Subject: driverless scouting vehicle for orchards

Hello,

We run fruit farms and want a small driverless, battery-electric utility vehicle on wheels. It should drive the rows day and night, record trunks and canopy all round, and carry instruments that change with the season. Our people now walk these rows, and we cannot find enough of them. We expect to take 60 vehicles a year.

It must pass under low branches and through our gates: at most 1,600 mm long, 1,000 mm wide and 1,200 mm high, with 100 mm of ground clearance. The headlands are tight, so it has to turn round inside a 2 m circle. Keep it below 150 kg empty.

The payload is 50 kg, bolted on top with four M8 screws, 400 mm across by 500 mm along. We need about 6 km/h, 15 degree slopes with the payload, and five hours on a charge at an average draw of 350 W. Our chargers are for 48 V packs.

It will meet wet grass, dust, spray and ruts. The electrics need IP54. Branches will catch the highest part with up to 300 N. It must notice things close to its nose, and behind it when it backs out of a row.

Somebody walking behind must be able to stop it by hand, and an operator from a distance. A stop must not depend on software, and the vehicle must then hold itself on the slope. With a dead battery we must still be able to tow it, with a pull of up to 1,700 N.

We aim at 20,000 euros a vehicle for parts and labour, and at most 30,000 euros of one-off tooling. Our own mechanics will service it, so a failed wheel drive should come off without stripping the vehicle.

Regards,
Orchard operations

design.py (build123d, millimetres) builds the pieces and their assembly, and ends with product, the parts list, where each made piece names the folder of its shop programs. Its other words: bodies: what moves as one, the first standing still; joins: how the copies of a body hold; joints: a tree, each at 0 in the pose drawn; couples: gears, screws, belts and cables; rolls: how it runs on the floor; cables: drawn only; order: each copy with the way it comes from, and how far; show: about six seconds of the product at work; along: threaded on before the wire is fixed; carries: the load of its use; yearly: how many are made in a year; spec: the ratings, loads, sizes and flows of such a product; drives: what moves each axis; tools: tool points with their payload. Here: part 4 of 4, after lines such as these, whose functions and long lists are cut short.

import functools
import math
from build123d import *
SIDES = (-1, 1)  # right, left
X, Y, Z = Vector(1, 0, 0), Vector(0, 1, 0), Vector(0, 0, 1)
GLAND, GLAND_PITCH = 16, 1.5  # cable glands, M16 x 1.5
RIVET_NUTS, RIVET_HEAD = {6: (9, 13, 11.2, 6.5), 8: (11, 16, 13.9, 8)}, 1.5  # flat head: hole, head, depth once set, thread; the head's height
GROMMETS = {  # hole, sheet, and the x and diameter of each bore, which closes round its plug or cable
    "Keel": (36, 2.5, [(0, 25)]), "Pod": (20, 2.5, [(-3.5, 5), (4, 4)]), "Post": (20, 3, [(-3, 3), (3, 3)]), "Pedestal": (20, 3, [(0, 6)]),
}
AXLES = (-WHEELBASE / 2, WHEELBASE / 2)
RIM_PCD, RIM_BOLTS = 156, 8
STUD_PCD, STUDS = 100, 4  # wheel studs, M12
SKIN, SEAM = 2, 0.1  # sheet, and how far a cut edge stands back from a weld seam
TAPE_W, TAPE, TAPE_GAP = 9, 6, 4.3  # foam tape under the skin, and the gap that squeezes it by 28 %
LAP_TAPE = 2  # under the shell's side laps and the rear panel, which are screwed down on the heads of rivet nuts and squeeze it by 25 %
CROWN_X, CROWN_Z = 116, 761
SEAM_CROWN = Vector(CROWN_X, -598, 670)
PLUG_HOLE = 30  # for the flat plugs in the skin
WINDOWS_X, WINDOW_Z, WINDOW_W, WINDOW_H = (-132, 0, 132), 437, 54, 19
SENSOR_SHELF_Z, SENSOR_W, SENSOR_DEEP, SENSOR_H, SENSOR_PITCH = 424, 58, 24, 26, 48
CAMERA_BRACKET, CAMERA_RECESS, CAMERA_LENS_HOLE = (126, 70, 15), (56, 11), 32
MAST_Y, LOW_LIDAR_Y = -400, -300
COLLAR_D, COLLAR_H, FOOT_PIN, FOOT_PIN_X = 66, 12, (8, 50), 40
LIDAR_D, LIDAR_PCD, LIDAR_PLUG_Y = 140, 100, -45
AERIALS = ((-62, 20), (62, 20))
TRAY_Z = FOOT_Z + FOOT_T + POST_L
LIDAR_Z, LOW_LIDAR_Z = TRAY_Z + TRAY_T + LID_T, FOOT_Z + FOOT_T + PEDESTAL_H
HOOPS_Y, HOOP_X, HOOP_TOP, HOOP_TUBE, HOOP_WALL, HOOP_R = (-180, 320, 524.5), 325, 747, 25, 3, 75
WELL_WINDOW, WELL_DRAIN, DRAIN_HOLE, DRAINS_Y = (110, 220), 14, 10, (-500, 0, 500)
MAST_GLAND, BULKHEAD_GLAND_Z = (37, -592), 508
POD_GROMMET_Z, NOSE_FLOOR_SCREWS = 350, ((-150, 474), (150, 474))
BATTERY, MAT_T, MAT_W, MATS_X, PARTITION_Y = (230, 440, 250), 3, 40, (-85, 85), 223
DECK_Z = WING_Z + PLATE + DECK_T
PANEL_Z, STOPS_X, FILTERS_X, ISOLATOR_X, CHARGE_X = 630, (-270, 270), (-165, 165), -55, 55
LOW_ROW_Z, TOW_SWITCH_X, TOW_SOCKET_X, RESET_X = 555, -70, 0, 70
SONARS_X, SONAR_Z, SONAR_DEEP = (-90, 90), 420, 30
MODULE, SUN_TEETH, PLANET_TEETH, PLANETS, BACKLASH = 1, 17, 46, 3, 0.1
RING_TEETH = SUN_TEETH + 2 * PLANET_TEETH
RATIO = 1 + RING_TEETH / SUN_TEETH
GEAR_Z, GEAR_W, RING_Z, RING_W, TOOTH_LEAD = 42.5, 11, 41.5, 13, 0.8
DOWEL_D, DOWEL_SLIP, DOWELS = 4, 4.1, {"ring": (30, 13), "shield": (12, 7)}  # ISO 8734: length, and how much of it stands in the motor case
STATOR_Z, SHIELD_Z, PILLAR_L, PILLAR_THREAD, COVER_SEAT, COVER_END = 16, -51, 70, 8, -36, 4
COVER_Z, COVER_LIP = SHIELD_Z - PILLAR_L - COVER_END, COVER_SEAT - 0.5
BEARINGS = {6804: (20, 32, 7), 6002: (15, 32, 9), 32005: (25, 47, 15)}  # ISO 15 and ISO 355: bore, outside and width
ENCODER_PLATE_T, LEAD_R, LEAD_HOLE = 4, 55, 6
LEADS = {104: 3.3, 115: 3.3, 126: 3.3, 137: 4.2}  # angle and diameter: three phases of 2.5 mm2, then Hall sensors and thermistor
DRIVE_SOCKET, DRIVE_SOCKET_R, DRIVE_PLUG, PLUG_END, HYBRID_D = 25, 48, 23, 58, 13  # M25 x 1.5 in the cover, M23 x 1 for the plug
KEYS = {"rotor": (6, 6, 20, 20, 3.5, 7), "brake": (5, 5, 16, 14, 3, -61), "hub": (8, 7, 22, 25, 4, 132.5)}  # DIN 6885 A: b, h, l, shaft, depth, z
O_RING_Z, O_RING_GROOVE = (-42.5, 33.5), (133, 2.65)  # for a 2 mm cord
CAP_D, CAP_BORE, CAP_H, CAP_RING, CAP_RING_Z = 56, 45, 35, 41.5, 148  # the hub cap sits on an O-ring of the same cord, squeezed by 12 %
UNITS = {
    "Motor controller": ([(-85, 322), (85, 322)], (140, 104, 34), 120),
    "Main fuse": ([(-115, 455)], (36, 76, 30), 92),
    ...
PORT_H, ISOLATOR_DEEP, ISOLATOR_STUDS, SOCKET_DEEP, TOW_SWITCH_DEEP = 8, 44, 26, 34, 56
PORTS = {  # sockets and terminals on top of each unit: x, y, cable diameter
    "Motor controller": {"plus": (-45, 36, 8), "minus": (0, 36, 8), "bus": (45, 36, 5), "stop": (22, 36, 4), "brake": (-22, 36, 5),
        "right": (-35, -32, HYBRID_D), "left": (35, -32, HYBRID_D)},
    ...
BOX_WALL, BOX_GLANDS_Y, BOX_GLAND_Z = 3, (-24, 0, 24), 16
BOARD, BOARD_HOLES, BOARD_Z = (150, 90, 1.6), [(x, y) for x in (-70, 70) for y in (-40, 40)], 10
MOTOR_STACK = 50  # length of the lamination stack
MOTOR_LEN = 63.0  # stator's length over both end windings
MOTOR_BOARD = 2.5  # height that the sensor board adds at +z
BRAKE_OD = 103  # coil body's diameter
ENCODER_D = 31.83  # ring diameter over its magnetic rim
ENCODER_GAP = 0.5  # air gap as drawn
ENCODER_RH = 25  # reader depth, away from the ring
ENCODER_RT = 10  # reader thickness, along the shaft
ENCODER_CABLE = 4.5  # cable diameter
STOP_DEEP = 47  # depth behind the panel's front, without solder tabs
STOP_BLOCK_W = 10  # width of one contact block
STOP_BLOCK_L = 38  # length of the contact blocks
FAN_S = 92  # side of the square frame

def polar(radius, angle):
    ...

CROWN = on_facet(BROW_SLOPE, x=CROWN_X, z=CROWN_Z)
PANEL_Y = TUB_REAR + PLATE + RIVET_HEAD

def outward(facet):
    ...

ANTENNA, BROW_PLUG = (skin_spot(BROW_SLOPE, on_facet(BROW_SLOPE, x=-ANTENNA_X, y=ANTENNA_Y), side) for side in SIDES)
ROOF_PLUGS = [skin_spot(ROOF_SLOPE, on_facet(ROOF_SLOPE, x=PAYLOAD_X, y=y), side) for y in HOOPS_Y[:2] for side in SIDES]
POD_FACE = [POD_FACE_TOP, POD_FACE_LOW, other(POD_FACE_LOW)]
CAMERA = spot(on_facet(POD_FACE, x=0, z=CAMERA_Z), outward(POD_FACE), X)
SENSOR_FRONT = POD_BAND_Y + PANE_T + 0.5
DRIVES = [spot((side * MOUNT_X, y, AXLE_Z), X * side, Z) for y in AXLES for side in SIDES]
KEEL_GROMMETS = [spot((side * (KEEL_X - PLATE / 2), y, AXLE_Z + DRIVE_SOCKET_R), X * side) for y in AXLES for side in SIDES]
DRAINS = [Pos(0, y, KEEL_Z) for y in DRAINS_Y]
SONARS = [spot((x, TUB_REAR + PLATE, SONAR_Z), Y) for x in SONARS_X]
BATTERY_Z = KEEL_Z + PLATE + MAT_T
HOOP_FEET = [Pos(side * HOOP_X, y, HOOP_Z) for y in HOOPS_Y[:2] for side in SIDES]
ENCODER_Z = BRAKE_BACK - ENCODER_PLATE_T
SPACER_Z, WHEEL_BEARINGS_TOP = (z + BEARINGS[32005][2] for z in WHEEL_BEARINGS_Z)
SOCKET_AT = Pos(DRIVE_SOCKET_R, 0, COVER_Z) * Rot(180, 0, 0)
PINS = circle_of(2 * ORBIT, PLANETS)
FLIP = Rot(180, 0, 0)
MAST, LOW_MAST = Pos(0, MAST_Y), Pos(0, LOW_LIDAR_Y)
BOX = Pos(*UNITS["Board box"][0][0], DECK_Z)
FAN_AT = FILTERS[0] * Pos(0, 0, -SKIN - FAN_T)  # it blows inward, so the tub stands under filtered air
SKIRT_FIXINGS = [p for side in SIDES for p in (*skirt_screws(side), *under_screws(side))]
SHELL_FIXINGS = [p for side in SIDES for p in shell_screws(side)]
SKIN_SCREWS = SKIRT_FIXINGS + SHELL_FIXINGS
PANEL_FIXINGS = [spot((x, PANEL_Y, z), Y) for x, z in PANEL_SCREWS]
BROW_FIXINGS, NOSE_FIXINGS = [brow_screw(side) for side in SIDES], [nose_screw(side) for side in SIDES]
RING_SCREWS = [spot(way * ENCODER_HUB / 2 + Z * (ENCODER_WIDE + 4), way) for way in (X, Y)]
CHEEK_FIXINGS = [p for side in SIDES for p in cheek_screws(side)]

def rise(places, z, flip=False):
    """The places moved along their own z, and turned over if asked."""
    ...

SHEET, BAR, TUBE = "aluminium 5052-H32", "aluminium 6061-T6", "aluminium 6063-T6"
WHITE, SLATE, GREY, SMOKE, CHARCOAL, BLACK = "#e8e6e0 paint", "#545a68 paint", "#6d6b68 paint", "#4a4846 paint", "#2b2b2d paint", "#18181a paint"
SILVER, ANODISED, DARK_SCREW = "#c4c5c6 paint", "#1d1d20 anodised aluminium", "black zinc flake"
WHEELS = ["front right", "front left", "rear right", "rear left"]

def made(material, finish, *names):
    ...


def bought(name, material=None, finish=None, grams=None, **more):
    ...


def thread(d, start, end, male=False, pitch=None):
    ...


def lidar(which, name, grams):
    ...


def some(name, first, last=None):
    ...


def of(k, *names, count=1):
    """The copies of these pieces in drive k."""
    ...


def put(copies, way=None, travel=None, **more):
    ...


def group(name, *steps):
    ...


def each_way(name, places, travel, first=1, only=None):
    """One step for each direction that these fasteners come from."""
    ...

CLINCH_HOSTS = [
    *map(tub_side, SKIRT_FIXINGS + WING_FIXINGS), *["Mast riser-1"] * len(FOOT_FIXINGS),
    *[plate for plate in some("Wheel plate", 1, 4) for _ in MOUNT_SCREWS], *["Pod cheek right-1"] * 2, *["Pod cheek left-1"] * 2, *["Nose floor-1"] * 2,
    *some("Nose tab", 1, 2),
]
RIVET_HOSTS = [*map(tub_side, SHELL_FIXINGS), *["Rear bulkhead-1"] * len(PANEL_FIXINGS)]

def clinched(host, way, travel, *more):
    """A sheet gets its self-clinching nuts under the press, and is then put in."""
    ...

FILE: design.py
def drive_steps(k):
    """Each wheel bearing ring is pressed by itself, and the sun goes into mesh while it can still be turned."""
    out = Plane(DRIVES[k]).z_dir
    one = lambda *names: of(k, *names)
    cones, cups, clips = (of(k, name, count=2) for name in ("Wheel bearing inner", "Wheel bearing outer", "Bore circlip"))
    gears = range(PLANETS * k + 1, PLANETS * k + PLANETS + 1)
    return [
        group(f"drive {k + 1}",
              put(one("Gear case")),
              put(clips[0], -out, 70),
              put(clips[1], out, 40),
              put(cups[0], -out, 70),
              put(cups[1], out, 40),
              group(f"carrier {k + 1}",
                    put(one("Spindle")),
                    put(of(k, "Planet pin", count=PLANETS), -out, 40),
                    *[step for n in gears for step in (group(f"planet {n}", put(f"Planet-{n}"), put(f"Planet bush-{n}", out, 20)),
                        put(f"@planet {n}", -out, 30))],
                    put(one("Carrier ring"), -out, 20),
                    put(cones[0], out, 120),
                    put(one("Inner spacer"), out, 110)),
              put(f"@carrier {k + 1}", -out, 160),
              put(cones[1], out, 90),
              put(one("Seal sleeve"), out, 70),
              put(one("Shaft seal"), out, 70),
              group(f"ring {k + 1}", put(one("Ring gear")), put(one("Ring dowel"), out, 40)),
              put(f"@ring {k + 1}", -out, 40),
              group(f"stator {k + 1}",
                    put(one("Motor case")),
                    put(one("Shield dowel"), -out, 20),
                    put(one("Motor stator", "Motor windings"), -out, 90),
                    put(one("Motor Hall board"), -out, 30),
                    put(f"O-ring-{2 * k + 1}", -out, 40),
                    put(f"O-ring-{2 * k + 2}", out, 40)),
              put(f"@stator {k + 1}", -out, 40),
              put(of(k, "Sealing ring M5", count=6), out, 50),
              put(of(k, "Case screw", count=6), out, 50),
              group(f"rotor {k + 1}",
                    put(one("Sun shaft")),
                    put(one("Front bearing inner", "Front bearing outer"), out, 40),
                    put(one("Rotor key"), Z, 20),
                    group(f"magnets {k + 1}", put(one("Rotor hub")), put(one("Motor rotor"), -out, 70)),
                    put(f"@magnets {k + 1}", -out, 150),
                    put(one("Rotor circlip"), -out, 120),
                    put(one("Rear bearing inner", "Rear bearing outer"), -out, 90)),
              put(f"@rotor {k + 1}", -out, 120),
              group(f"shield {k + 1}", put(one("End shield")), put(one("Wave washer"), out, 20), put(of(k, "Lead bush", count=len(LEADS)), -out, 10),
                    put(of(k, "Cover pillar", count=3), -out, 20)),
              put(f"@shield {k + 1}", -out, 90),
              put(of(k, "Shield screw", count=3), -out, 30),
              put(one("Brake key"), Z, 20),
              put(one("Brake body", "Brake armature", "Brake disc"), -out, 80),
              put(one("Brake circlip"), -out, 60),
              put(one("Encoder plate"), -out, 30),
              put(of(k, "Brake screw", count=3), -out, 70),
              put(one("Encoder reader", "Encoder ring"), -out, 30),
              put(of(k, "Reader screw", count=2), -out, 20),
              *each_way("Encoder set screw", [DRIVES[k] * FLIP * place for place in RING_SCREWS], 8, 2 * k + 1),
              put(one("Drive cover"), -out, 100),
              put(of(k, "Sealing ring M4", count=3), -out, 10),
              put(of(k, "Tie screw", count=3), -out, 20),
              put(one("Drive socket"), -out, 20),
              put(one("Hub key"), Z, 20),
              group(f"hub {k + 1}", put(one("Hub")), put(of(k, "Wheel stud", count=STUDS), -out, 40)),
              put(f"@hub {k + 1}", out, 60),
              put(one("Hub washer"), out, 35),
              put(one("Hub nut"), out, 30),
              put(one("Cap O-ring"), out, 30)),
        put(f"@drive {k + 1}", out, 170),
        put(of(k, "Mount screw", count=6), out, 40),
        put(one("Drive plug"), path=[list(-out * 30), list(Z * 200), list(-Y * AXLES[k // 2])]),
    ]


def wheel_steps(k):
    out = Plane(DRIVES[k]).z_dir
    return [
        group(f"wheel {k + 1}",
              put(of(k, "Inner rim")),
              put(of(k, "Tyre", "Tyre valve"), out, 140),
              put(of(k, "Outer rim"), out, 60),
              put(of(k, "Rim screw", count=RIM_BOLTS), out, 50),
              put(of(k, "Rim nut", count=RIM_BOLTS), -out, 130)),
        put(f"@wheel {k + 1}", out, 160),
        put(of(k, "Wheel nut", count=STUDS), out, 50),
        put(of(k, "Hub cap"), out, 50),
    ]


def outrigger_steps(k):
    out = Plane(DRIVES[k]).z_dir
    return [put(of(k, "Cross beam", count=2), out, 260), put(of(k, "Gusset"), out, 260), *clinched(f"Wheel plate-{k + 1}", out, 260),
        put(of(k, "Ledge"), out, 260), put(of(k, "Stay"), out, 260)]


FRAME = group(
    "frame",
    put("Belly pan-1"),
    put(some("Partition", 1, 2), Z, 180),
    put(some("Keel plate", 1, 4), Z, 180),
    *clinched("Tub side right-1", Z, 60),
    *clinched("Tub side left-1", Z, 60),
    *clinched("Front bulkhead-1", -Y, 60, *each_way("Clinch nut M5", rise(NOSE_FIXINGS, 0, True), 8)),
    put("Rear bulkhead-1", Y, 60),
    put(some("Tow eye", 1, 2), Y, 30),
    *[step for k in range(4) for step in outrigger_steps(k)],
    put(some("Hoop foot", 1, len(HOOP_FEET)), Z, 120),
    put(some("Hoop", 1, len(HOOPS_Y)), Z, 120),
    put("Baffle-1", Z, 60),
    group("well", put("Mast well-1"), put("Well end-1", Y, 30), *clinched("Mast riser-1", Z, 150)),
    put("@well", Z, 150),
)
POD = group(
    "pod",
    put("Pod face-1"),
    put("Camera visor-1", outward(POD_FACE), 20),
    *clinched("Pod cheek right-1", -X, 60),
    *clinched("Pod cheek left-1", X, 60),
    put("Pod chin-1", -Z, 40),
    put("Pod brim-1", Z, 40),
    group("band", put("Pod band-1"), group("shelf", put("Sensor shelf-1"), put(some("Clinch nut M3", 5, 10), -Z, 6)), put("@shelf", Z, 60)),
    put("@band", Z, 70),
    put(some("Sensor window", 1, 3), Z, 40),
    put(some("Range sensor", 1, 3), Z, 40),
    put(some("Sensor screw", 1, 6), Z, 40),
    group("camera", put("Camera bracket-1"), put(["Camera-1", "Camera lens-1"], -outward(POD_FACE), 30),
        put(some("Camera screw", 1, 2), -outward(POD_FACE), 50)),
    put("@camera", Y, 220),
    put(some("Face screw", 1, 2), outward(POD_FACE), 30),
)
NOSE = group(
    "nose",
    put("Nose band-1"),
    *clinched("Nose floor-1", -Z, 50),
    put("Nose top-1", Z, 60),
    *clinched("Nose tab-1", Y, 60),
    *clinched("Nose tab-2", Y, 60),
    *clinched("Cheek tab right-1", X, 60, *each_way("Clinch nut M3", rise(CHEEK_FIXINGS, 0, True), 6, only=(1, 2))),
    *clinched("Cheek tab left-1", -X, 60, *each_way("Clinch nut M3", rise(CHEEK_FIXINGS, 0, True), 6, only=(3, 4))),
    put("Nose tape-1", path=[list(-Z * 20), list(Y * 120)]),
)
REAR_PANEL = group(
    "rear panel",
    put("Rear panel-1"),
    *[put(of(k, "Stop button body", "Stop button head"), Y, 50) for k in range(2)],
    put(some("Stop button nut", 1, 2), -Y, 50),
    put(some("Stop button contacts", 1, 2), -Y, 50),
    put(["Isolator-1", "Brake release switch-1"], -Y, 50),
    put(some("Panel nut", 1, 2), Y, 50),
    put(["Charge socket-1", "Brake release socket-1", "Reset button-1"], Y, 60),
    put(some("Panel nut", 3, 5), -Y, 60),
    put(["Fan frame-1", "Fan rotor-1"], -Y, 40),
    put(some("Filter frame", 1, 2), Y, 50),
    put(some("Fan screw", 1, 8), Y, 50),
    *[put(of(k, "Fan nut", count=2), path=[list(-Y * 8), list(X * side * 20)]) for k, side in enumerate(SIDES)],
    put(some("Fan nut", 5, 8), -Y, 20),
    put(some("Air filter", 1, 2), Y, 30),
    put(some("Filter louvre", 1, 2), Y, 30),
)
SHELL = group(
    "shell",
    put("Hood-1"),
    put("Brow right-1", -Y, 60),
    put("Brow left-1", -Y, 60),
    put(["Well tape-1", "Hatch tape-1"], -Z, 280),
    *each_way("Skin plug", [*ROOF_PLUGS, BROW_PLUG], 20),
    put("Satellite antenna-1", Plane(ANTENNA).z_dir, 30),
    put("Antenna nut-1", -Plane(ANTENNA).z_dir, 30),
)
LIDAR_PARTS = lambda title: [f"{title} lidar {part}-1" for part in ("base", "window", "cap", "rotor")]
MAST_GROUP = group(
    "mast",
    put("Mast foot-1"),
    put("Foot pin-1", Z, 30),
    put("Mast post-1", Z, 20),
    put("Post collar-1", Z, 200),
    put("Post collar-2", Z, 30),
    put(some("Post screw", 1, 4), -Z, 30),
    put("Lidar pedestal-1", Z, 20),
    put(LIDAR_PARTS("Lower"), Z, 30),
    put(some("Pedestal screw", 1, 3), -Z, 70),
    group("tray", put("Lidar tray-1"), put(some("Radio aerial", 1, 2), -Z, 20), put(some("Aerial nut", 1, 2), Z, 30), put("Gland-1", -Z, 20)),
    put("@tray", Z, 20),
    put(some("Tray screw", 1, 4), Z, 40),
    group("upper lidar", put("Lidar plate-1"), put(LIDAR_PARTS("Upper"), Z, 20), put(some("Tray screw", 5, 7), -Z, 30)),
    put("@upper lidar", Z, 20),
    put(some("Plate screw", 1, 4), Z, 50),
    put(some("Plate nut", 1, 4), -Z, 14),
)
DECK_UNITS = lambda end: [f"{name}-{k}" for name, (places, _, _) in UNITS.items() for k, (_, y) in enumerate(places, 1) if y * end > 0]
ORDER = [
    FRAME,
    put("@frame"),
    *each_way("Rivet nut M6", SHELL_FIXINGS + PANEL_FIXINGS, 20),
    put(some("Rivet nut M8", 1, 4), Z, 20),
    *each_way("Keel grommet", KEEL_GROMMETS, 20),
    put("Pod grommet-1", Y, 20),
    put(["Post grommet-1", "Pedestal grommet-1"], Z, 20),
    put(some("Drain valve", 1, len(DRAINS)), -Z, 20),
    put("Gland-2", Z, 60),
    put("Gland nut-1", -Z, 20),
    put("Gland-3", -Y, 30),
    put("Gland nut-2", Y, 600),
    put("Baffle seal right-1", (Z - X).normalized(), 30),
    put("Baffle seal left-1", (Z + X).normalized(), 30),
    put("Lap tape-1", -X, 20),
    put("Lap tape-2", X, 20),
    put(some("Roof pad", 1, 2 * len(HOOPS_Y)), Z, 20),
    POD,
    put("@pod", -Y, 60),
    put(["Tub screw-13", "Tub screw-15"], Y, 30),
    put(["Tub screw-14", "Tub screw-16"], Y, 600),
    NOSE,
    put("@nose", -Y, 160),
    put(some("Tub screw", 17, 18), Y, 600),
    *each_way("Nose screw", NOSE_FIXINGS, 20),
    *[step for k in range(4) for step in drive_steps(k)],
    put(some("Cable duct", 1, 2), path=[list(Z * 40), list(Y * 70), list(Z * 450)]),
    put(some("Battery mat", 1, 2), path=[list(Z * 200), list(Y * 70), list(Z * 450)]),
    put("Battery-1", path=[list(Z * 200), list(Y * 70), list(Z * 450)]),
    *[step for k in (1, 2) for step in (group(f"strap {k}", put(f"Battery strap-{k}"), put(f"Strap pad-{k}", -Z, 100)), put(f"@strap {k}", Z, 100))],
    put(some("Tub screw", 1, 4), Z, 30),
    group("computer deck", put("Computer deck-1"), put(DECK_UNITS(-1), Z, 20), put(some("Unit screw", 1, 10), Z, 70), put("Vehicle board-1", Z, 70),
        put(some("Board screw", 1, 4), Z, 70), put("Board box lid-1", Z, 20)),
    put("@computer deck", path=[list(Z * 140), list(Y * 400), list(Z * 400)]),
    group("cooling plate", put("Cooling plate-1"), put(DECK_UNITS(1), Z, 20), put(some("Unit screw", 11, 26), Z, 140)),
    put("@cooling plate", path=[list(Z * 240), list(Y * 320)]),
    put(some("Tub screw", 5, 12), Z, 480),
    put(some("Rear sensor", 1, 2), Y, 50),
    put(some("Panel nut", 6, 7), -Y, 40),
    put("Panel tape-1", Y, 20),
    *[put(f"{name}", Vector(side, 0, -1).normalized(), 60) for side, hand in zip(SIDES, ("right", "left"))
        for name in (f"Front skirt {hand}-1", f"Middle skirt {hand}-1", f"Rear skirt-{1 + (side > 0)}")],
    *each_way("Skin screw", SKIRT_FIXINGS, 20),
    REAR_PANEL,
    put("@rear panel", Y, 70),
    *each_way("Skin screw", PANEL_FIXINGS, 20, len(SKIN_SCREWS) + 1),
    MAST_GROUP,
    put("@mast", Z, 80),
    put(some("Mount screw", 25, 28), path=[list(Z * 80), list(-Y * 200)]),
    SHELL,
    put("@shell", path=[list(Z * 4), list((CROWN - SEAM_CROWN) * 1.1), list(Z * 300)]),  # it slides along its own slope under the lower lidar, so the mast stays on for service
    *each_way("Skin screw", SHELL_FIXINGS, 20, len(SKIRT_FIXINGS) + 1),
    *each_way("Skin screw", BROW_FIXINGS, 20, len(SKIN_SCREWS) + len(PANEL_FIXINGS) + 1),
    *each_way("Cheek screw", CHEEK_FIXINGS, 20),
    *[step for k in range(4) for step in wheel_steps(k)],
]
SEAMS = {  # TIG welds; those of the skin are ground flush
    "Belly pan-1": ["Tub side right-1", "Tub side left-1", "Front bulkhead-1", "Rear bulkhead-1", *some("Partition", 1, 2), *some("Cross beam", 1, 8),
        *some("Gusset", 1, 4), *some("Keel plate", 1, 4)],
    **{f"Tub side {hand}-1": ["Front bulkhead-1", "Rear bulkhead-1", "Hoop-3", *of(k, "Ledge", "Stay", "Hoop foot"), *of(k + 2, "Ledge", "Stay", "Hoop foot")]
        for k, hand in enumerate(("right", "left"))},
    **{f"Hoop-{k + 1}": of(k, "Hoop foot", count=2) for k in range(2)},
    **{f"Wheel plate-{k + 1}": of(k, "Cross beam", count=2) + of(k, "Ledge") for k in range(4)},
    **{f"Ledge-{k + 1}": of(k, "Stay") for k in range(4)},
    **{f"Gusset-{k + 1}": [of(k, "Cross beam", count=2)[k < 2], *of(k, "Wheel plate")] for k in range(4)},
    "Rear bulkhead-1": ["Hoop-3", *some("Tow eye", 1, 2)],
    "Baffle-1": ["Front bulkhead-1", "Tub side right-1", "Tub side left-1"],
    "Mast well-1": ["Baffle-1", "Well end-1", "Mast riser-1"],
    "Well end-1": ["Hoop-1"],
    "Hood-1": ["Brow right-1", "Brow left-1"],
    "Nose band-1": ["Nose top-1", "Nose floor-1", "Cheek tab right-1", "Cheek tab left-1"],
    "Nose top-1": some("Nose tab", 1, 2),
    "Pod face-1": ["Pod cheek right-1", "Pod cheek left-1", "Pod chin-1", "Pod brim-1", "Camera visor-1"],
    "Pod chin-1": ["Pod cheek right-1", "Pod cheek left-1"],
    "Pod band-1": ["Pod brim-1", "Sensor shelf-1", "Pod cheek right-1", "Pod cheek left-1"],
}


def drive_joins(k):
    pairs = [("Motor stator", "Motor case", "glue"), ("Motor Hall board", "Motor windings", "glue"), ("Motor rotor", "Rotor hub", "glue"),
             ("Tyre valve", "Tyre", "glue"),  # it comes vulcanised to the tube
             ("Front bearing inner", "Sun shaft", "press"),
             ("Rear bearing inner", "Sun shaft", "press"), ("Shield dowel", "Motor case", "press"), ("Ring dowel", "Ring gear", "press"),
             ("Shaft seal", "Gear case", "press"), ("Seal sleeve", "Spindle", "glue"), ("Hub cap", "Cap O-ring", "press"),
             # The air presses the beads onto both rim halves
             ("Tyre", "Inner rim", "press"), ("Tyre", "Outer rim", "press")]
    return [
        *[[*of(k, a, b), how] for a, b, how in pairs],
        *[[bush, *of(k, "End shield"), "glue"] for bush in of(k, "Lead bush", count=len(LEADS))],
        *[[pin, *of(k, host), "press"] for pin in of(k, "Planet pin", count=PLANETS) for host in ("Spindle", "Carrier ring")],
        *[[bush, planet, "press"] for bush, planet in zip(of(k, "Planet bush", count=PLANETS), of(k, "Planet", count=PLANETS))],
        *[[ring, *of(k, host), "press"] for name, host in (("Wheel bearing inner", "Spindle"), ("Wheel bearing outer", "Gear case"))
            for ring in of(k, name, count=2)],
    ]


BODIES, JOINTS, COUPLES = {"frame": []}, [], []
for k, name in enumerate(WHEELS):
    wheel, motor = f"{name} wheel", f"{name} motor"
    BODIES[wheel] = [
        *of(k, "Spindle", "Carrier ring", "Inner spacer", "Seal sleeve", "Hub key", "Hub", "Hub washer", "Hub nut", "Cap O-ring", "Hub cap", "Tyre",
            "Inner rim", "Outer rim", "Tyre valve"),
        *of(k, "Wheel bearing inner", count=2), *of(k, "Planet pin", count=PLANETS), *of(k, "Wheel stud", "Wheel nut", count=STUDS),
        *of(k, "Rim screw", "Rim nut", count=RIM_BOLTS),
    ]
    BODIES[motor] = of(k, "Sun shaft", "Rotor hub", "Motor rotor", "Rotor key", "Rotor circlip", "Front bearing inner", "Rear bearing inner", "Brake disc",
        "Brake key", "Brake circlip", "Encoder ring")
    BODIES[motor] += of(k, "Encoder set screw", count=2)
    JOINTS += [{"name": body, "type": "hinge", "on": "frame", "moves": body, "at": list((DRIVES[k] * Pos(0, 0, z)).position), "axis": list(X)}
        for body, z in ((wheel, SPACER_Z), (motor, 0))]
    for n, pin in enumerate(PINS, 1):
        planet, gear = f"{name} planet {n}", f"Planet-{PLANETS * k + n}"
        BODIES[planet] = [gear, f"Planet bush-{PLANETS * k + n}"]
        JOINTS.append({"name": planet, "type": "hinge", "on": wheel, "moves": planet,
            "at": list((DRIVES[k] * pin * Pos(0, 0, GEAR_Z + GEAR_W / 2)).position), "axis": list(X)})
        COUPLES.append({"follows": planet, "drive": wheel, "ratio": -RING_TEETH / PLANET_TEETH, "between": [gear, *of(k, "Ring gear")], "planet": True})
    COUPLES.append({"follows": motor, "drive": wheel, "ratio": RATIO, "between": [*of(k, "Sun shaft"), f"Planet-{PLANETS * k + 1}"], "planet": True})
for title, place in (("Upper", MAST * Pos(0, 0, LIDAR_Z)), ("Lower", LOW_MAST * Pos(0, 0, LOW_LIDAR_Z))):
    BODIES[f"{title.lower()} lidar"] = [f"{title} lidar rotor-1"]
    JOINTS.append({"name": f"{title.lower()} lidar", "type": "hinge", "on": "frame", "moves": f"{title.lower()} lidar",
        "at": list(place.position + Z * 35), "axis": list(Z)})


def cable(d, *corners, finish="black rubber", free=False):
    """A cable along straight runs, with bends of a good three diameters' radius; a free one bends as widely as its runs allow."""
    corners = [Vector(c) for c in corners]
    ways = [(b - a).normalized() for a, b in zip(corners, corners[1:])]
    points = [(corners[0], ways[0])]
    for last, corner, following, before, after in zip(corners, corners[1:], corners[2:], ways, ways[1:]):
        reach = 0.48 * min((corner - p).length for p in (last, following)) if free else 3.3 * d * math.tan(math.radians(before.get_angle(after)) / 2)
        points += [(corner - before * reach, before), (corner + after * reach, after)]
    points.append((corners[-1], ways[-1]))
    return {"d": d, "finish": finish, "through": [["frame", [round(c, 2) for c in point], [round(c, 3) for c in way]] for point, way in points]}


def port(name, key, z, copy=0):
    """A unit's socket, and the corner above it at the height z."""
    x, y, _ = PORTS[name][key]
    (across, along), top = ((0, 0), BATTERY_Z + BATTERY[2]) if name == "Battery" else (UNITS[name][0][copy], DECK_Z + UNITS[name][1][2])
    return [Vector(across + x, along + y, top + PORT_H), Vector(across + x, along + y, z)]


def link(start, end, z, *between, copy=0, finish="black rubber"):
    """A cable from one socket over to another."""
    return cable(PORTS[start[0]][start[1]][2], *port(*start, z), *between, *reversed(port(*end, z, copy)), finish=finish)


def box_gland(side, k, x):
    """One of the board box's glands, from the terminal inside, and the corner outside at x."""
    inside = (BOX * Pos(side * BOARD[0] / 2, BOX_GLANDS_Y[k], BOX_GLAND_Z)).position
    return [inside, Vector(x, inside.Y, inside.Z)]


def behind_panel(x, deep, reach, z=PANEL_Z):
    return [Vector(x, PANEL_Y + SKIN - deep - more, z) for more in (0, reach)]


def tow_terminal(across, up):
    return behind_panel(TOW_SWITCH_X + 9 * across, TOW_SWITCH_DEEP, 22, LOW_ROW_Z + 9 * up)


def sonar_back(k, up):
    return [SONARS[k].position - Y * (SONAR_DEEP + run) + Z * 4 * up for run in (0, 18)]


def motor_cable(k):
    """Its loop in the keel lets the drive come out far enough to be unplugged from outside."""
    side, end, top = SIDES[k % 2], SIDES[k // 2], 415
    plug = (DRIVES[k] * SOCKET_AT * Pos(0, 0, PLUG_END)).position
    x = side * (85 if end < 0 else 110)
    keel = [plug, (side * 28, plug.Y, plug.Z), (side * 28, plug.Y, 150), (x, end * RISER_Y, 150)]
    onward = [(x, -RISER_Y, LANE_Z), (side * 184, -RISER_Y, LANE_Z), (side * 184, 220, LANE_Z), (side * 184, 220, top)] if end < 0 else [(x, RISER_Y, top)]
    return cable(HYBRID_D, *keel, *onward, *reversed(port("Motor controller", "right" if side * end > 0 else "left", top, k % 2)), finish="orange plastic")


def drive_leads(drive):
    """From brake, windings, Hall board and encoder to the socket's insert."""
    brake_z, reader_z, reader_x = SHIELD_Z - 22, ENCODER_Z - ENCODER_RT / 2, -ENCODER_D / 2 - ENCODER_GAP - ENCODER_RH - 4
    windings_z, header_z = STATOR_Z - MOTOR_STACK - 4, STATOR_Z - (MOTOR_LEN + MOTOR_STACK) / 2 - MOTOR_BOARD
    across = COVER_Z + COVER_END + 10
    leads = [
        (3, [(0, BRAKE_OD / 2 - 3, brake_z), (0, 60, brake_z), (0, 60, across)]),
        *[(d, [polar(LEAD_R, angle) + Z * z for z in (header_z if angle == max(LEADS) else windings_z, across)]) for angle, d in LEADS.items()],
        (ENCODER_CABLE, [(reader_x, 0, reader_z), (-61, 0, reader_z), (-61, -31, reader_z), (20, -31, across)]),
    ]
    insert = lambda k: [X * DRIVE_SOCKET_R + polar(5, 60 * k) + Z * z for z in (across, COVER_Z - 6)]
    return [cable(d, *((drive * Pos(*p)).position for p in way + insert(k)), finish="grey plastic") for k, (d, way) in enumerate(leads)]


def aerial_lead(side):
    x, y = AERIALS[side > 0]
    return [(x - side * 4, MAST_Y + y, TRAY_Z + 13), (side * 3, MAST_Y, TRAY_Z + 13)]


def stop_terminal(x, end, z):
    y = PANEL_Y + SKIN - STOP_DEEP + 8
    return [(x, y, PANEL_Z + end * (STOP_BLOCK_L / 2 - 6)), (x, y, z)]


def sensor_back(k, x, y):
    return [(WINDOWS_X[k] + x, SENSOR_FRONT + SENSOR_DEEP, WINDOW_Z), (WINDOWS_X[k] + x, y, WINDOW_Z)]


LANE_Z, LOW_LANE_Z, RISER_Y, RED, YELLOW = DECK_Z + BOX_GLAND_Z, DECK_Z + 4, 238, "red plastic", "yellow plastic"
CAMERA_LEAD_X, RANGE_LEAD_X = (x for x, _ in GROMMETS["Pod"][2])
STUD_DEEP = ISOLATOR_DEEP + PORT_H
CABLES = [
    # 48 V
    link(("Battery", "plus"), ("Main fuse", "in"), 450, finish=RED),
    cable(9, *port("Main fuse", "out", 420), (ISOLATOR_X - ISOLATOR_STUDS / 2, 441, 520), *reversed(behind_panel(ISOLATOR_X - ISOLATOR_STUDS / 2, STUD_DEEP, 50)), finish=RED),
    cable(9, *behind_panel(ISOLATOR_X + ISOLATOR_STUDS / 2, STUD_DEEP, 50), (ISOLATOR_X + ISOLATOR_STUDS / 2, 441, 520), *reversed(port("Contactor", "in", 440)), finish=RED),
    link(("Contactor", "right"), ("Motor controller", "plus"), 410, finish=RED),
    link(("Contactor", "left"), ("Motor controller", "plus"), 410, copy=1, finish=RED),
    link(("Battery", "minus right"), ("Motor controller", "minus"), 430),
    link(("Battery", "minus left"), ("Motor controller", "minus"), 430, copy=1),
    link(("Contactor", "feed"), ("Branch fuse", "in"), 390, finish=RED),
    link(("Branch fuse", "out"), ("Converter 24 V", "plus"), 370, finish=RED),
    link(("Battery", "minus small"), ("Converter 24 V", "minus"), 425),
    link(("Converter 24 V", "link"), ("Converter 12 V", "in"), 370),
    cable(7, *behind_panel(CHARGE_X, SOCKET_DEEP, 40), *reversed(port("Battery", "charge", 470))),
    *[motor_cable(k) for k in range(4)],
    *[lead for drive in DRIVES for lead in drive_leads(drive)],
    # 24 V
    cable(5, *box_gland(-1, 0, -205), (-205, 400, LANE_Z), (-205, 400, 470), *reversed(port("Converter 24 V", "board", 470))),
    cable(4, *box_gland(-1, 1, -199), (-199, 420, LANE_Z), (-199, 420, 392), *reversed(port("Contactor", "coil", 392))),
    cable(5, *box_gland(-1, 2, -193), (-193, 330, LANE_Z), (-193, 330, 372), (-120, 330, 372), *reversed(port("Motor controller", "bus", 372))),
    cable(5, *box_gland(1, 2, 56), (56, -296, 385), (193, -262, 385), (193, -262, LANE_Z), (193, 330, LANE_Z), (193, 330, 372),
        *reversed(port("Motor controller", "bus", 372, 1))),
    cable(3, *((FAN_AT * Pos(0, -FAN_S / 2 - run, 2)).position for run in (0, 70)), *reversed(port("Converter 24 V", "fan", 514))),
    # Both stop channels
    cable(5, *box_gland(1, 1, 54), (54, -320, 362), (199, -320, 362), (199, -320, LANE_Z), (199, 385, LANE_Z), (199, 385, 460),
        *reversed(port("Safety relay", "board", 460))),
    link(("Safety radio", "relay"), ("Safety relay", "radio"), 460, (165, -270, 460), (165, -270, LOW_LANE_Z), (199, -215, LOW_LANE_Z), (199, 450, LOW_LANE_Z),
        (199, 450, 460), finish=YELLOW),
    *[cable(3, *start, *reversed(end), finish=YELLOW) for n, block in ((1, -STOP_BLOCK_W / 2), (2, STOP_BLOCK_W / 2)) for start, end in (
        (port("Safety relay", f"out {n}", 490 - block), stop_terminal(STOPS_X[1] + block, -1, 490 - block)),
        (stop_terminal(STOPS_X[1] + block, 1, 690 + block), stop_terminal(STOPS_X[0] - block, 1, 690 + block)),
        (stop_terminal(STOPS_X[0] - block, -1, 490 - block), port("Safety relay", f"back {n}", 490 - block)))],
    link(("Safety relay", "stop right"), ("Motor controller", "stop"), 462, finish=YELLOW),
    link(("Safety relay", "stop left"), ("Motor controller", "stop"), 472, copy=1, finish=YELLOW),
    link(("Safety relay", "mirror"), ("Contactor", "mirror"), 452, finish=YELLOW),
    cable(4, *behind_panel(RESET_X, STOP_DEEP, 20, LOW_ROW_Z), *reversed(port("Safety relay", "reset", LOW_ROW_Z)), finish=YELLOW),
    # Brake release for towing
    cable(5, *behind_panel(TOW_SOCKET_X, SOCKET_DEEP, 44, LOW_ROW_Z), *reversed(tow_terminal(1, 1))),
    *[cable(5, *tow_terminal(side, -1), *reversed(port("Motor controller", "brake", 500, side > 0))) for side in SIDES],
    cable(4, *tow_terminal(-1, 1), tow_terminal(-1, 1)[1] + Z * 32, *reversed(port("Safety relay", "tow", 596)), finish=YELLOW),
    # 12 V and data
    cable(5, *port("Converter 12 V", "out", 370), (117, 392, 370), (205, 392, 370), (205, 392, LANE_Z), (205, -350, LANE_Z), (205, -350, 420),
        *reversed(port("Computer", "supply", 420))),
    cable(5, *box_gland(1, 0, 56), (56, -344, 400), *reversed(port("Computer", "board", 400))),
    link(("Computer", "switch"), ("Network switch", "supply"), 412),
    link(("Computer", "network"), ("Network switch", "computer"), 395),
    link(("Computer", "navigation"), ("Navigation unit", "computer"), 388),
    cable(8, (0, MAST_Y + LIDAR_PLUG_Y, LIDAR_Z - 5), (0, MAST_Y + LIDAR_PLUG_Y, 842), (50, -556, 760), (*MAST_GLAND, 700), (*MAST_GLAND, 564),
        (*MAST_GLAND, BULKHEAD_GLAND_Z), (MAST_GLAND[0], -463, BULKHEAD_GLAND_Z), *reversed(port("Network switch", "upper", BULKHEAD_GLAND_Z)), free=True),
    cable(6, (0, LOW_LIDAR_Y, LOW_LIDAR_Z - 5), (0, LOW_LIDAR_Y, 520), *reversed(port("Network switch", "lower", 520))),
    cable(3, *aerial_lead(-1), (-3, MAST_Y, 500), *reversed(port("Computer", "aerial", 450))),
    cable(3, *aerial_lead(1), (3, MAST_Y, 490), *reversed(port("Safety radio", "aerial", 490))),
    cable(3, *((ANTENNA * Pos(0, 0, -run)).position for run in (12 - SKIN, 90)), (-235, -450, 470), (-235, -230, 470), (-120, -230, 470), (-120, -390, 470),
        *reversed(port("Navigation unit", "antenna", 470))),  # its loop lets the shell be slid back before the antenna is unplugged
    cable(5, *((CAMERA * Pos(0, 0, -CAMERA_BRACKET[2] - run)).position for run in (40, 60)), (CAMERA_LEAD_X, -580, POD_GROMMET_Z),
        (CAMERA_LEAD_X, -517, POD_GROMMET_Z), (CAMERA_LEAD_X, -517, 410), *reversed(port("Computer", "camera", 410))),

    cable(4, *sensor_back(1, 0, -700), (RANGE_LEAD_X, -580, POD_GROMMET_Z), (RANGE_LEAD_X, -517, POD_GROMMET_Z), (RANGE_LEAD_X, -517, 430),
        *reversed(port("Computer", "range", 430))),
    *[cable(4, *sensor_back(1, side * 12, -714), *reversed(sensor_back(1 + side, 0, -714))) for side in SIDES],
    cable(4, *sonar_back(1, 1), *reversed(sonar_back(0, 1))),
    cable(4, *sonar_back(0, -1), (-168, 500, 416), (-168, 500, LOW_LANE_Z), (-199, 430, LOW_LANE_Z), (-199, -400, LOW_LANE_Z), (-199, -400, 410),
        *reversed(port("Computer", "sonar", 410))),
]

MOTOR = "frameless torque motor 115 x 50, bore 72, 8.2 N m, Hall sensors"
BRAKE = "spring-applied brake 8 N m, 24 V 25 W, bore 14, 103 x 42.8"
ENCODER = "magnetic encoder ring and reader 32, bore 12, 12800 steps"
STOP = "emergency stop button 22 mm, 40 mm head, twist release, 2 NC"
FAN = "axial fan 92 x 92 x 25, 24 V, 87 m3/h"
FILTER = "louvred air filter 92 x 92 with clip-on cover and mat, IP54"
TYRE = "pneumatic lug tyre 16 x 6.50-8, 280 kg, with inner tube and bent valve TR87"
CAMERA_UNIT = "USB 3 camera with wide-angle lens, IP67, 5 V 3 W"
BOX_UNIT = "polycarbonate box 180 x 106 x 63 with sealed lid and six glands, IP65"
PANEL_THREAD = thread(22, (0, 0, -16), (0, 0, 0), True, 1)

product = {
    "name": "Orchard autonomous utility vehicle",
    "yearly": 60,
    "pieces": {
        **made(SHEET, BLACK, "Belly pan", "Tub side right", "Tub side left", "Front bulkhead", "Rear bulkhead", "Partition", "Wheel plate", "Ledge",
            "Gusset", "Keel plate", "Tow eye", "Baffle", "Mast well", "Well end", "Mast riser", "Battery strap"),
        **made(TUBE, BLACK, "Cross beam", "Stay"),
        **made("aluminium 6061-T4", BLACK, "Hoop"),
        **made(SHEET, WHITE, "Hood", "Brow right", "Brow left", "Rear panel"),
        **made(SHEET, SLATE, "Nose band", "Nose top", "Nose floor", "Nose tab", "Cheek tab right", "Cheek tab left"),
        **made(SHEET, SMOKE, "Front skirt right", "Front skirt left", "Middle skirt right", "Middle skirt left", "Rear skirt", "Pod cheek right",
            "Pod cheek left"),
        **made(SHEET, GREY, "Pod band", "Pod brim", "Camera visor", "Sensor shelf"),
        **made(SHEET, CHARCOAL, "Pod face", "Pod chin"),
        **made("acrylic", "#08181c plastic", "Sensor window"),
        **made(BAR, ANODISED, "Camera bracket", "Mast foot", "Mast post", "Lidar pedestal", "Lidar tray", "Lidar plate", "Motor case", "Gear case",
            "Drive cover", "Post collar"),
        **made(BAR, "anodised aluminium", "Encoder plate", "Rotor hub", "Computer deck", "Cooling plate"),
        **made("aluminium 7075-T6", "anodised aluminium", "Hub"),
        **made("alloy steel 42CrMo4", "steel", "Sun shaft", "Spindle", "Ring gear", "Hub washer"),
        **made("case-hardening steel 16MnCr5", "steel", "Planet", "Planet pin"),
        **made("steel C45", "steel", "End shield", "Inner spacer"),
        **made("stainless steel 420", "steel", "Seal sleeve"),
        **made("structural steel S355", "steel", "Carrier ring"),
        **made(SHEET, SILVER, "Outer rim"),
        **made(SHEET, SMOKE, "Inner rim"),
        **made("acetal (POM)", "black plastic", "Hub cap"),
        **made("rubber EPDM", "black rubber", "Battery mat"),
        **made("foam", "black rubber", "Strap pad"),
        **made("FR4", "green", "Vehicle board"),
        **made(SHEET, BLACK, "Hoop foot"),
        "Tyre": bought(TYRE, "rubber", "#2c2b2b rubber", 3600),
        "Tyre valve": bought(TYRE, "brass C360", "nickel", 18),
        "Motor stator": bought(MOTOR, "laminated silicon steel", "steel", 1097.2),
        "Motor windings": bought(MOTOR, "copper, potted", "copper", 370),
        "Motor rotor": bought(MOTOR, "steel ring with neodymium magnets", "nickel", 683.4),
        "Motor Hall board": bought("Hall sensor board, three sensors at 120 degrees, 5 V, for a 115 mm stator", "glass-epoxy board", "green", 5),
        "Brake body": bought(BRAKE, "mild steel S235", "zinc steel", 1008),
        "Brake armature": bought(BRAKE, "mild steel S235", "nitrided grey steel", 348),
        "Brake disc": bought(BRAKE, "steel hub, aluminium disc with linings", "black linings", 144),
        "Encoder reader": bought(ENCODER, "zinc die casting", "zinc", 32),
        "Encoder ring": bought(ENCODER, "mild steel S235", "black magnetic rim on steel", 69.9,
            threads=[thread(3, p.position, (p * Pos(0, 0, -5)).position) for p in RING_SCREWS]),
        "Shaft seal": bought("rotary shaft seal 30 x 52 x 7, type AS, nbr", "rubber", "black rubber", 20),
        "O-ring": bought(f"ORING {O_RING_GROOVE[0]}x2", "rubber NBR"),
        "Cap O-ring": bought(f"ORING {CAP_RING}x2", "rubber NBR"),
        **{f"Sealing ring M{d}": bought(f"flat sealing ring DIN 7603 {d} x {d + 4} x 1, aluminium, for M{d}", "aluminium 1050-H14", "aluminium")
            for d in (4, 5)},
        **{f"{name} nut": bought(f"serrated flange nut M{d}, class 8, zinc plated, DIN 6923", "steel, class 8", "zinc steel", grams,
            threads=[thread(d, (0, 0, 0), (0, 0, d))])
           for name, d, grams in (("Rim", 8, 7.9), ("Wheel", 12, 22.3))},
        **{f"{name} tape": bought(f"self-adhesive EPDM foam tape {TAPE_W} x {TAPE}", "foam", "black rubber") for name in ("Nose", "Well", "Hatch")},
        **{f"{name} tape": bought(f"self-adhesive EPDM foam tape {TAPE_W} x {LAP_TAPE}", "foam", "black rubber") for name in ("Lap", "Panel")},
        **{f"Baffle seal {hand}": bought("EPDM foam edge seal 9 x 11, for 1.5 mm sheet", "foam", "black rubber") for hand in ("right", "left")},
        **{f"{name} bearing {ring}": bought("deep-groove ball bearing {}-2RS C3, {} x {} x {}".format(number, *BEARINGS[number]), "bearing steel 100Cr6", "ground steel", grams)
            for name, number, masses in (("Front", 6804, (6, 12)), ("Rear", 6002, (9, 21))) for ring, grams in zip(("inner", "outer"), masses)},
        **{f"Wheel bearing {ring}": bought("taper roller bearing 32005, 25 x 47 x 15", "bearing steel 100Cr6", "ground steel", grams)
            for ring, grams in (("inner", 74), ("outer", 36))},
        "Wave washer": bought("wave spring washer for a 32 mm bearing, 31.6 x 26.4 x 0.4, 50 N", "spring steel", "bright steel", 0.7, flexible=True),
        **{f"{name.title()} key": bought("parallel key DIN6885 A {} x {} x {}, steel C45".format(*size), "steel C45", "steel") for name, size in KEYS.items()},
        "Rotor circlip": bought("shaft circlip DIN 471 20 x 1.2, groove 19 x 1.3", "spring steel", "blackened steel", flexible=True),
        "Brake circlip": bought("shaft circlip DIN 471 14 x 1, groove 13.4 x 1.1", "spring steel", "blackened steel", flexible=True),
        "Bore circlip": bought("bore circlip DIN 472 47 x 1.75, groove 49.5 x 1.85", "spring steel", "blackened steel", flexible=True),
        **{f"{name.title()} dowel": bought(f"hardened dowel pin {DOWEL_D} m6 x {length}, steel, ISO 8734", "bearing steel 100Cr6", "ground steel")
            for name, (length, _) in DOWELS.items()},
        "Foot pin": bought("dowel pin {} m6 x {}, stainless, ISO 2338".format(*FOOT_PIN), "stainless steel 303", "blackened steel"),
        "Cover pillar": bought(f"male-female hexagon standoff M4 x {PILLAR_L} + {PILLAR_THREAD}, 7 across flats, brass", "brass C360", "brass",
            threads=[thread(4, (0, 0, 0), (0, 0, -PILLAR_THREAD), True), thread(4, (0, 0, PILLAR_L), (0, 0, PILLAR_L - PILLAR_THREAD - 2))]),
        "Drive socket": bought("keyed hybrid socket M23, 4 power contacts 30 A and 16 signal contacts, M25 x 1.5, IP67", "zinc die casting", "nickel", 55,
            threads=[thread(DRIVE_SOCKET, (0, 0, 0), (0, 0, -5), True, 1.5), thread(DRIVE_PLUG, (0, 0, 4), (0, 0, 20), True, 1)]),
        "Drive plug": bought("keyed hybrid plug M23, 4 power contacts 30 A and 16 signal contacts, IP67", "zinc die casting", "nickel", 105,
            threads=[thread(DRIVE_PLUG, (0, 0, 5), (0, 0, 20), pitch=1)]),
        **{f"Rivet nut M{d}": bought(f"blind rivet nut M{d}, flat head, sheet {sheet}, steel", "zinc steel", "zinc steel", grams, set=True,
            threads=[thread(d, (0, 0, threaded - deep), (0, 0, -deep))]) for (d, (_, _, deep, threaded)), (sheet, grams) in zip(RIVET_NUTS.items(), (("0.5-3", 4.3), ("3-5.5", 7)))},
        "Planet bush": bought("sintered bronze bush 12 x 16 x 12", "sintered bronze", "bronze"),
        **{name: bought(size) for name, size in {
            "Shield screw": "ISO4762 M4x16", "Brake screw": "ISO4762 M5x55", "Reader screw": "ISO4762 M3x10", "Encoder set screw": "ISO4026 M3x5",
            "Board screw": "ISO4762 M3x8", "Unit screw": "ISO4762 M4x8", "Wheel stud": "ISO4017 M12x35",
            "Hub nut": "ISO10511 M16x1.5", "Fan nut": "ISO10511 M4", "Aerial nut": "ISO4035 M8", "Plate nut": "ISO7040 M6",
            "Clinch nut M6": "CLINCH M6", "Clinch nut M5": "CLINCH M5", "Clinch nut M3": "CLINCH M3",
            "Roof pad": "FOOT 20x14"}.items()},
        **{name: bought(size, finish=DARK_SCREW) for name, size in {
            "Case screw": "ISO4762 M5x40", "Mount screw": "ISO4762 M6x25", "Plate screw": "ISO4762 M6x35", "Skin screw": "ISO7380 M6x16",
            "Nose screw": "ISO7380 M5x10", "Tie screw": "ISO7380 M4x12", "Tub screw": "ISO4762 M6x12", "Rim screw": "ISO4762 M8x16",
            "Sensor screw": "ISO4762 M3x30", "Camera screw": "ISO4762 M4x12", "Post screw": "ISO4762 M5x20", "Tray screw": "ISO4762 M5x16",
            "Pedestal screw": "ISO4762 M5x60", "Cheek screw": "ISO7380 M3x8", "Fan screw": "ISO7380 M4x16"}.items()},
        "Face screw": bought("ISO7380 M5x12", finish="stainless steel"),
        "Gland": bought("GLAND M16", finish="black plastic"),
        "Gland nut": bought("hex lock nut M16x1.5, 19 across flats, 2.8 high", "brass C360", "nickel",
            threads=[thread(GLAND, (0, 0, 0), (0, 0, 2.8), pitch=GLAND_PITCH)]),
        "Panel nut": bought("hex lock nut M22x1, 26 across flats, 2.5 high", "brass C360", "nickel", threads=[thread(22, (0, 0, 0), (0, 0, 2.5), pitch=1)]),
        "Antenna nut": bought("hex lock nut M12x1, 15 across flats, 2.5 high", "brass C360", "nickel", threads=[thread(12, (0, 0, 0), (0, 0, 2.5), pitch=1)]),
        **{f"{name} grommet": bought(f"slit EPDM grommet, groove {hole} x {panel}, bore {' and '.join(str(d) for _, d in bores)}", "rubber EPDM", "black rubber",
            flexible=True) for name, (hole, panel, bores) in GROMMETS.items()},
        "Skin plug": bought(f"blind EPDM grommet, groove {PLUG_HOLE} x {SKIN}", "rubber EPDM", "#b4b4b0 rubber", flexible=True),
        "Drain valve": bought(f"snap-in umbrella drain valve for a {DRAIN_HOLE} mm hole", "rubber EPDM", "black rubber", flexible=True),
        "Lead bush": bought(f"nylon cable bush for a {LEAD_HOLE} mm hole", "PA6", "black plastic"),
        "Cable duct": bought("slotted wiring duct 40 x 30, self-adhesive, 390 long", "PVC", "grey plastic"),
        "Battery": bought("LiFePO4 battery pack 48 V 50 Ah with protection (BMS), thermistors, charge fuse and two handles", "steel", "#2d4f86 plastic", 22000),
        "Motor controller": bought("dual brushless servo controller 48 V, 2 x 50 A peak, CAN, with precharge and two-channel safe torque off", "aluminium", "#30343a paint", 650),
        "Main fuse": bought("bolt-in fuse 58 V 125 A in a covered holder", "PA6", "black plastic", 90),
        "Branch fuse": bought("blade fuse 58 V 10 A in a covered holder", "PA6", "black plastic", 30),
        "Contactor": bought("sealed DC contactor 48 V 150 A, coil 24 V 6 W, with mirror contact", "PA6", "black plastic", 420),
        "Converter 24 V": bought("DC-DC converter 48 V to 24 V 8 A with input fuse and reverse protection", "aluminium", "aluminium", 280),
        "Converter 12 V": bought("DC-DC converter 48 V to 12 V 10 A with input fuse and reverse protection", "aluminium", "aluminium", 280),
        "Computer": bought("fanless navigation computer 12 V 45 W, IP65", "aluminium", "#30343a paint", 1300),
        "Network switch": bought("Ethernet switch 12 V 4 W with power over Ethernet", "aluminium", "#2d4f86 paint", 220),
        "Navigation unit": bought("inertial unit with RTK satellite receiver, 5 V 2 W", "aluminium", "#c8681e paint", 110),
        "Safety radio": bought("safety radio receiver 24 V 2 W with two monitored stop contacts", "PA6", "#d8b21e plastic", 160),
        "Safety relay": bought("two-channel safety relay 24 V 2.5 W, ISO 13849 PL e, monitored reset, force-guided contacts 5 A DC-13", "PA6", "#d8b21e plastic", 190),
        "Board box": bought(BOX_UNIT, "PC", "light grey plastic", 230, threads=[thread(3, (x, y, BOARD_Z), (x, y, BOARD_Z - 8)) for x, y in BOARD_HOLES]),
        "Board box lid": bought(BOX_UNIT, "PC", "clear", 70),
        "Camera": bought(CAMERA_UNIT, "aluminium", "black paint", 140),
        "Camera lens": bought(CAMERA_UNIT, "glass", "#1c2f45 plastic", 2),
        "Range sensor": bought("time-of-flight range sensor 5 V 0.5 W, 8 m, CAN, IP65", "PC", "black plastic", 35),
        "Rear sensor": bought("ultrasonic range sensor 12 V 0.5 W, 0.15 to 4 m, beam 120 x 60 degrees, CAN, IP67", "PBT", "black plastic", 25, threads=[PANEL_THREAD]),
        "Satellite antenna": bought("stud-mount GNSS antenna, M12", "ASA", "#2a2a2e plastic", 40, threads=[thread(12, (0, 0, -12), (0, 0, 0), True, 1)]),
        "Radio aerial": bought("stud-mount 2.4 GHz aerial, M8", "ASA", "black plastic", 30, threads=[thread(8, (0, 0, 0), (0, 0, 14), True)]),
        "Isolator": bought("battery isolator switch 48 V 150 A, panel mount", "PA6", "red plastic", 180,
            threads=[thread(22, (0, 0, -SKIN), (0, 0, 12), True, 1)]),
        "Charge socket": bought("charge socket 58 V 20 A with cap, panel mount, IP67", "PA6", "black plastic", 45, threads=[PANEL_THREAD]),
        "Brake release socket": bought("two-pole socket 24 V 10 A with cap, coded apart from the charge socket, IP67", "PA6", "blue plastic", 35, threads=[PANEL_THREAD]),
        "Brake release switch": bought("key cam switch 24 V 10 A, four changeover poles and 2 NC, panel mount, IP65", "PA6", "black plastic", 130,
            threads=[thread(22, (0, 0, -SKIN), (0, 0, 12), True, 1)]),
        "Reset button": bought("flush push button 22 mm, 24 V, 1 NO, IP67", "PA6", "blue plastic", 35, threads=[PANEL_THREAD]),
        "Stop button body": bought(STOP, "pa6", "yellow plastic", 14, threads=[thread(22, (0, 0, -13), (0, 0, -0.5), True, 1.5)]),
        "Stop button head": bought(STOP, "pa6", "red plastic", 14),
        "Stop button nut": bought(STOP, "pa6", "grey plastic", 4, threads=[thread(22, (0, 0, -8), (0, 0, -SKIN), pitch=1.5)]),
        "Stop button contacts": bought(STOP, "pa6", "grey plastic", 28),
        "Fan frame": bought(FAN, "pbt, glass-filled", "black plastic", 49.9),
        "Fan rotor": bought(FAN, "pbt, glass-filled", "dark grey plastic", 34.4),
        "Filter frame": bought(FILTER, "ASA", "light grey plastic", 28),
        "Air filter": bought(FILTER, "foam", "grey rubber", 3),
        "Filter louvre": bought(FILTER, "ASA", "light grey plastic", 35),
        **lidar("upper", "32-channel spinning lidar with its motor and encoder, 12 V 12 W, IP67", (480, 130, 240, 450)),
        **lidar("lower", "16-channel spinning lidar with its motor and encoder, 12 V 8 W, IP67", (340, 90, 240, 330)),
    },
    "bodies": BODIES,
    # Screws and studs without a lock nut go in with medium threadlocker, and each gear room is a third full of grease
    "joins": [
        *[[a, b, "weld"] for a, others in SEAMS.items() for b in others],
        *[[f"Clinch nut M6-{k}", host, "press"] for k, host in enumerate(CLINCH_HOSTS, 1)],
        *[[f"Rivet nut M6-{k}", host, "stake"] for k, host in enumerate(RIVET_HOSTS, 1)],
        *[[f"Rivet nut M8-{k + 1}", f"Hoop-{k // 2 + 1}", "stake"] for k in range(4)],
        *[[nut, "Front bulkhead-1", "press"] for nut in some("Clinch nut M5", 1, 2)],
        *[[f"Clinch nut M3-{k}", host, "press"] for k, host in enumerate(["Cheek tab right-1"] * 2 + ["Cheek tab left-1"] * 2 + ["Sensor shelf-1"] * 6, 1)],
        *[[pane, "Pod band-1", "glue"] for pane in some("Sensor window", 1, 3)],
        *[[f"Roof pad-{k + 1}", f"Hoop-{k // 2 + 1}", "glue"] for k in range(2 * len(HOOPS_Y))],
        ["Nose tape-1", "Nose top-1", "glue"],
        ["Hatch tape-1", "Hood-1", "glue"],
        *[["Well tape-1", sheet, "glue"] for sheet in ("Hood-1", "Brow right-1", "Brow left-1")],
        *[[f"Strap pad-{k}", f"Battery strap-{k}", "glue"] for k in (1, 2)],
        *[[mat, "Belly pan-1", "glue"] for mat in some("Battery mat", 1, 2)],
        *[[f"Baffle seal {hand}-1", "Baffle-1", "glue"] for hand in ("right", "left")],
        ["Lap tape-1", "Tub side right-1", "glue"],
        ["Lap tape-2", "Tub side left-1", "glue"],
        ["Panel tape-1", "Rear bulkhead-1", "glue"],
        *[[collar, "Mast post-1", "glue"] for collar in some("Post collar", 1, 2)],
        ["Foot pin-1", "Mast foot-1", "press"],
        ["Cable duct-1", "Tub side right-1", "glue"],
        ["Cable duct-2", "Tub side left-1", "glue"],
        *[join for k in range(4) for join in drive_joins(k)],
    ],
    "joints": JOINTS,
    "couples": COUPLES,
    "drives": [
        # 8.2 and 18.3 N m at the motor, through 7.41 to 1 at 95 %; 80 rpm is 6 km/h. A brake holds 59 N m at its wheel, about what the tyre grips
        *[{"joint": f"{name} wheel", "by": of(k, "Motor stator", "Motor rotor"), "rated": 57, "peak": 128, "speed": 480, "brake": True}
            for k, name in enumerate(WHEELS)],
        *[{"joint": f"{title.lower()} lidar", "by": [f"{title} lidar base-1", f"{title} lidar rotor-1"], "rated": 0.02, "peak": 0.05, "speed": 3600}
            for title in ("Upper", "Lower")],
    ],
    "rolls": {"along": list(-Y), "wheels": [[f"{name} wheel", f"Tyre-{k}"] for k, name in enumerate(WHEELS, 1)]},
    # The payload is bolted to four M8 threads in the hoops, 400 x 500, on spacers that pass through the hood
    "tools": [{"on": "Hood-1", "at": [0, sum(HOOPS_Y[:2]) / 2, CROWN_Z + SKIN], "payload_kg": 50}],
    "carries": [{"on": some("Rivet nut M8", 1, 4), "newtons": 490}],
    # Rails: 48 V from the battery through the 125 A fuse and the isolator to the contactor (25 mm2), and on to the two controllers (16 mm2).
    #   From the contactor's live stud the 10 A fuse feeds both converters (2.5 mm2). 24 V, 4.8 of 8 A: brakes, contactor coil, safety relay and
    #   radio, fan and vehicle board. 12 V, 6.4 of 10 A: the computer and, from the same terminal, the network switch. The frame carries no current.
    # Motors: right controller for the right wheels, left for the left; 15.7 A rated, limited to 35 A of the controller's 50. Each drive's orange
    #   hybrid cable carries three phases (2.5 mm2), Hall sensors, thermistor, encoder and brake, and plugs into the drive's cover.
    # Brakes: 4 x 1 A from the vehicle board's two outputs, beside CAN in the bus cable of each controller, and from there through the release
    #   switch and back; once open they are pulsed at half voltage to stay cool. Contactor: the board's third output.
    # Towing: the key switch takes both leads of the brakes off the board, puts them on the release socket for an outside 24 V battery, and
    #   opens both stop channels. Nothing else on the vehicle needs to work.
    # Stop: two channels, each through one contact of the radio, of both buttons and of the release switch, into the safety relay, which finds
    #   cross shorts. One of its outputs feeds the board's coil rail (brakes and contactor), the other two the controllers' torque-off inputs; its
    #   signal contact tells the board. It starts again only by the reset button, in series with the contactor's mirror contact.
    # Fan: 24 V converter. Lidars: Ethernet switch, which powers them. Camera (USB), range and rear sensors (CAN, chained), navigation unit (serial,
    #   with the satellite antenna), vehicle board (serial) and one aerial: computer. The other aerial: safety radio. Charge socket: the battery.
    "cables": CABLES,
    "order": ORDER,
    "show": [
        {"move": {"upper lidar": 720, "lower lidar": 720}, "seconds": 1},
        {"move": {"roll": 1400, "upper lidar": 2520, "lower lidar": 2520}, "seconds": 2.5},
        {"move": {"upper lidar": 2880, "lower lidar": 2880}, "seconds": 0.5},
        {"move": {"roll": 0, "upper lidar": 4320, "lower lidar": 4320}, "seconds": 2},
    ],
    "spec": {
        "grams": 137000, "size": [1440, 875, 1046], "volts": 48, "watts": 350, "run_hours": 5,
        "ip": 54,  # of the tub, which has taped seams, a filter at inlet and outlet, and valves in its drains; nose and pod are drained, and hold only sealed sensors
        "loads": [
            {"on": "Lidar tray-1", "newtons": 300, "way": list(Y)},  # a branch
            {"on": "Stop button body-1", "newtons": 300, "way": list(-Y)},
            {"joint": "front right wheel", "newton_metres": 128},
            {"on": "Tow eye-1", "newtons": 1700, "way": list(Y)},
            {"on": "Rivet nut M8-1", "newtons": 200, "way": list(-Y)},  # half of the payload in a stop at 0.8 g
        ],
    },
}
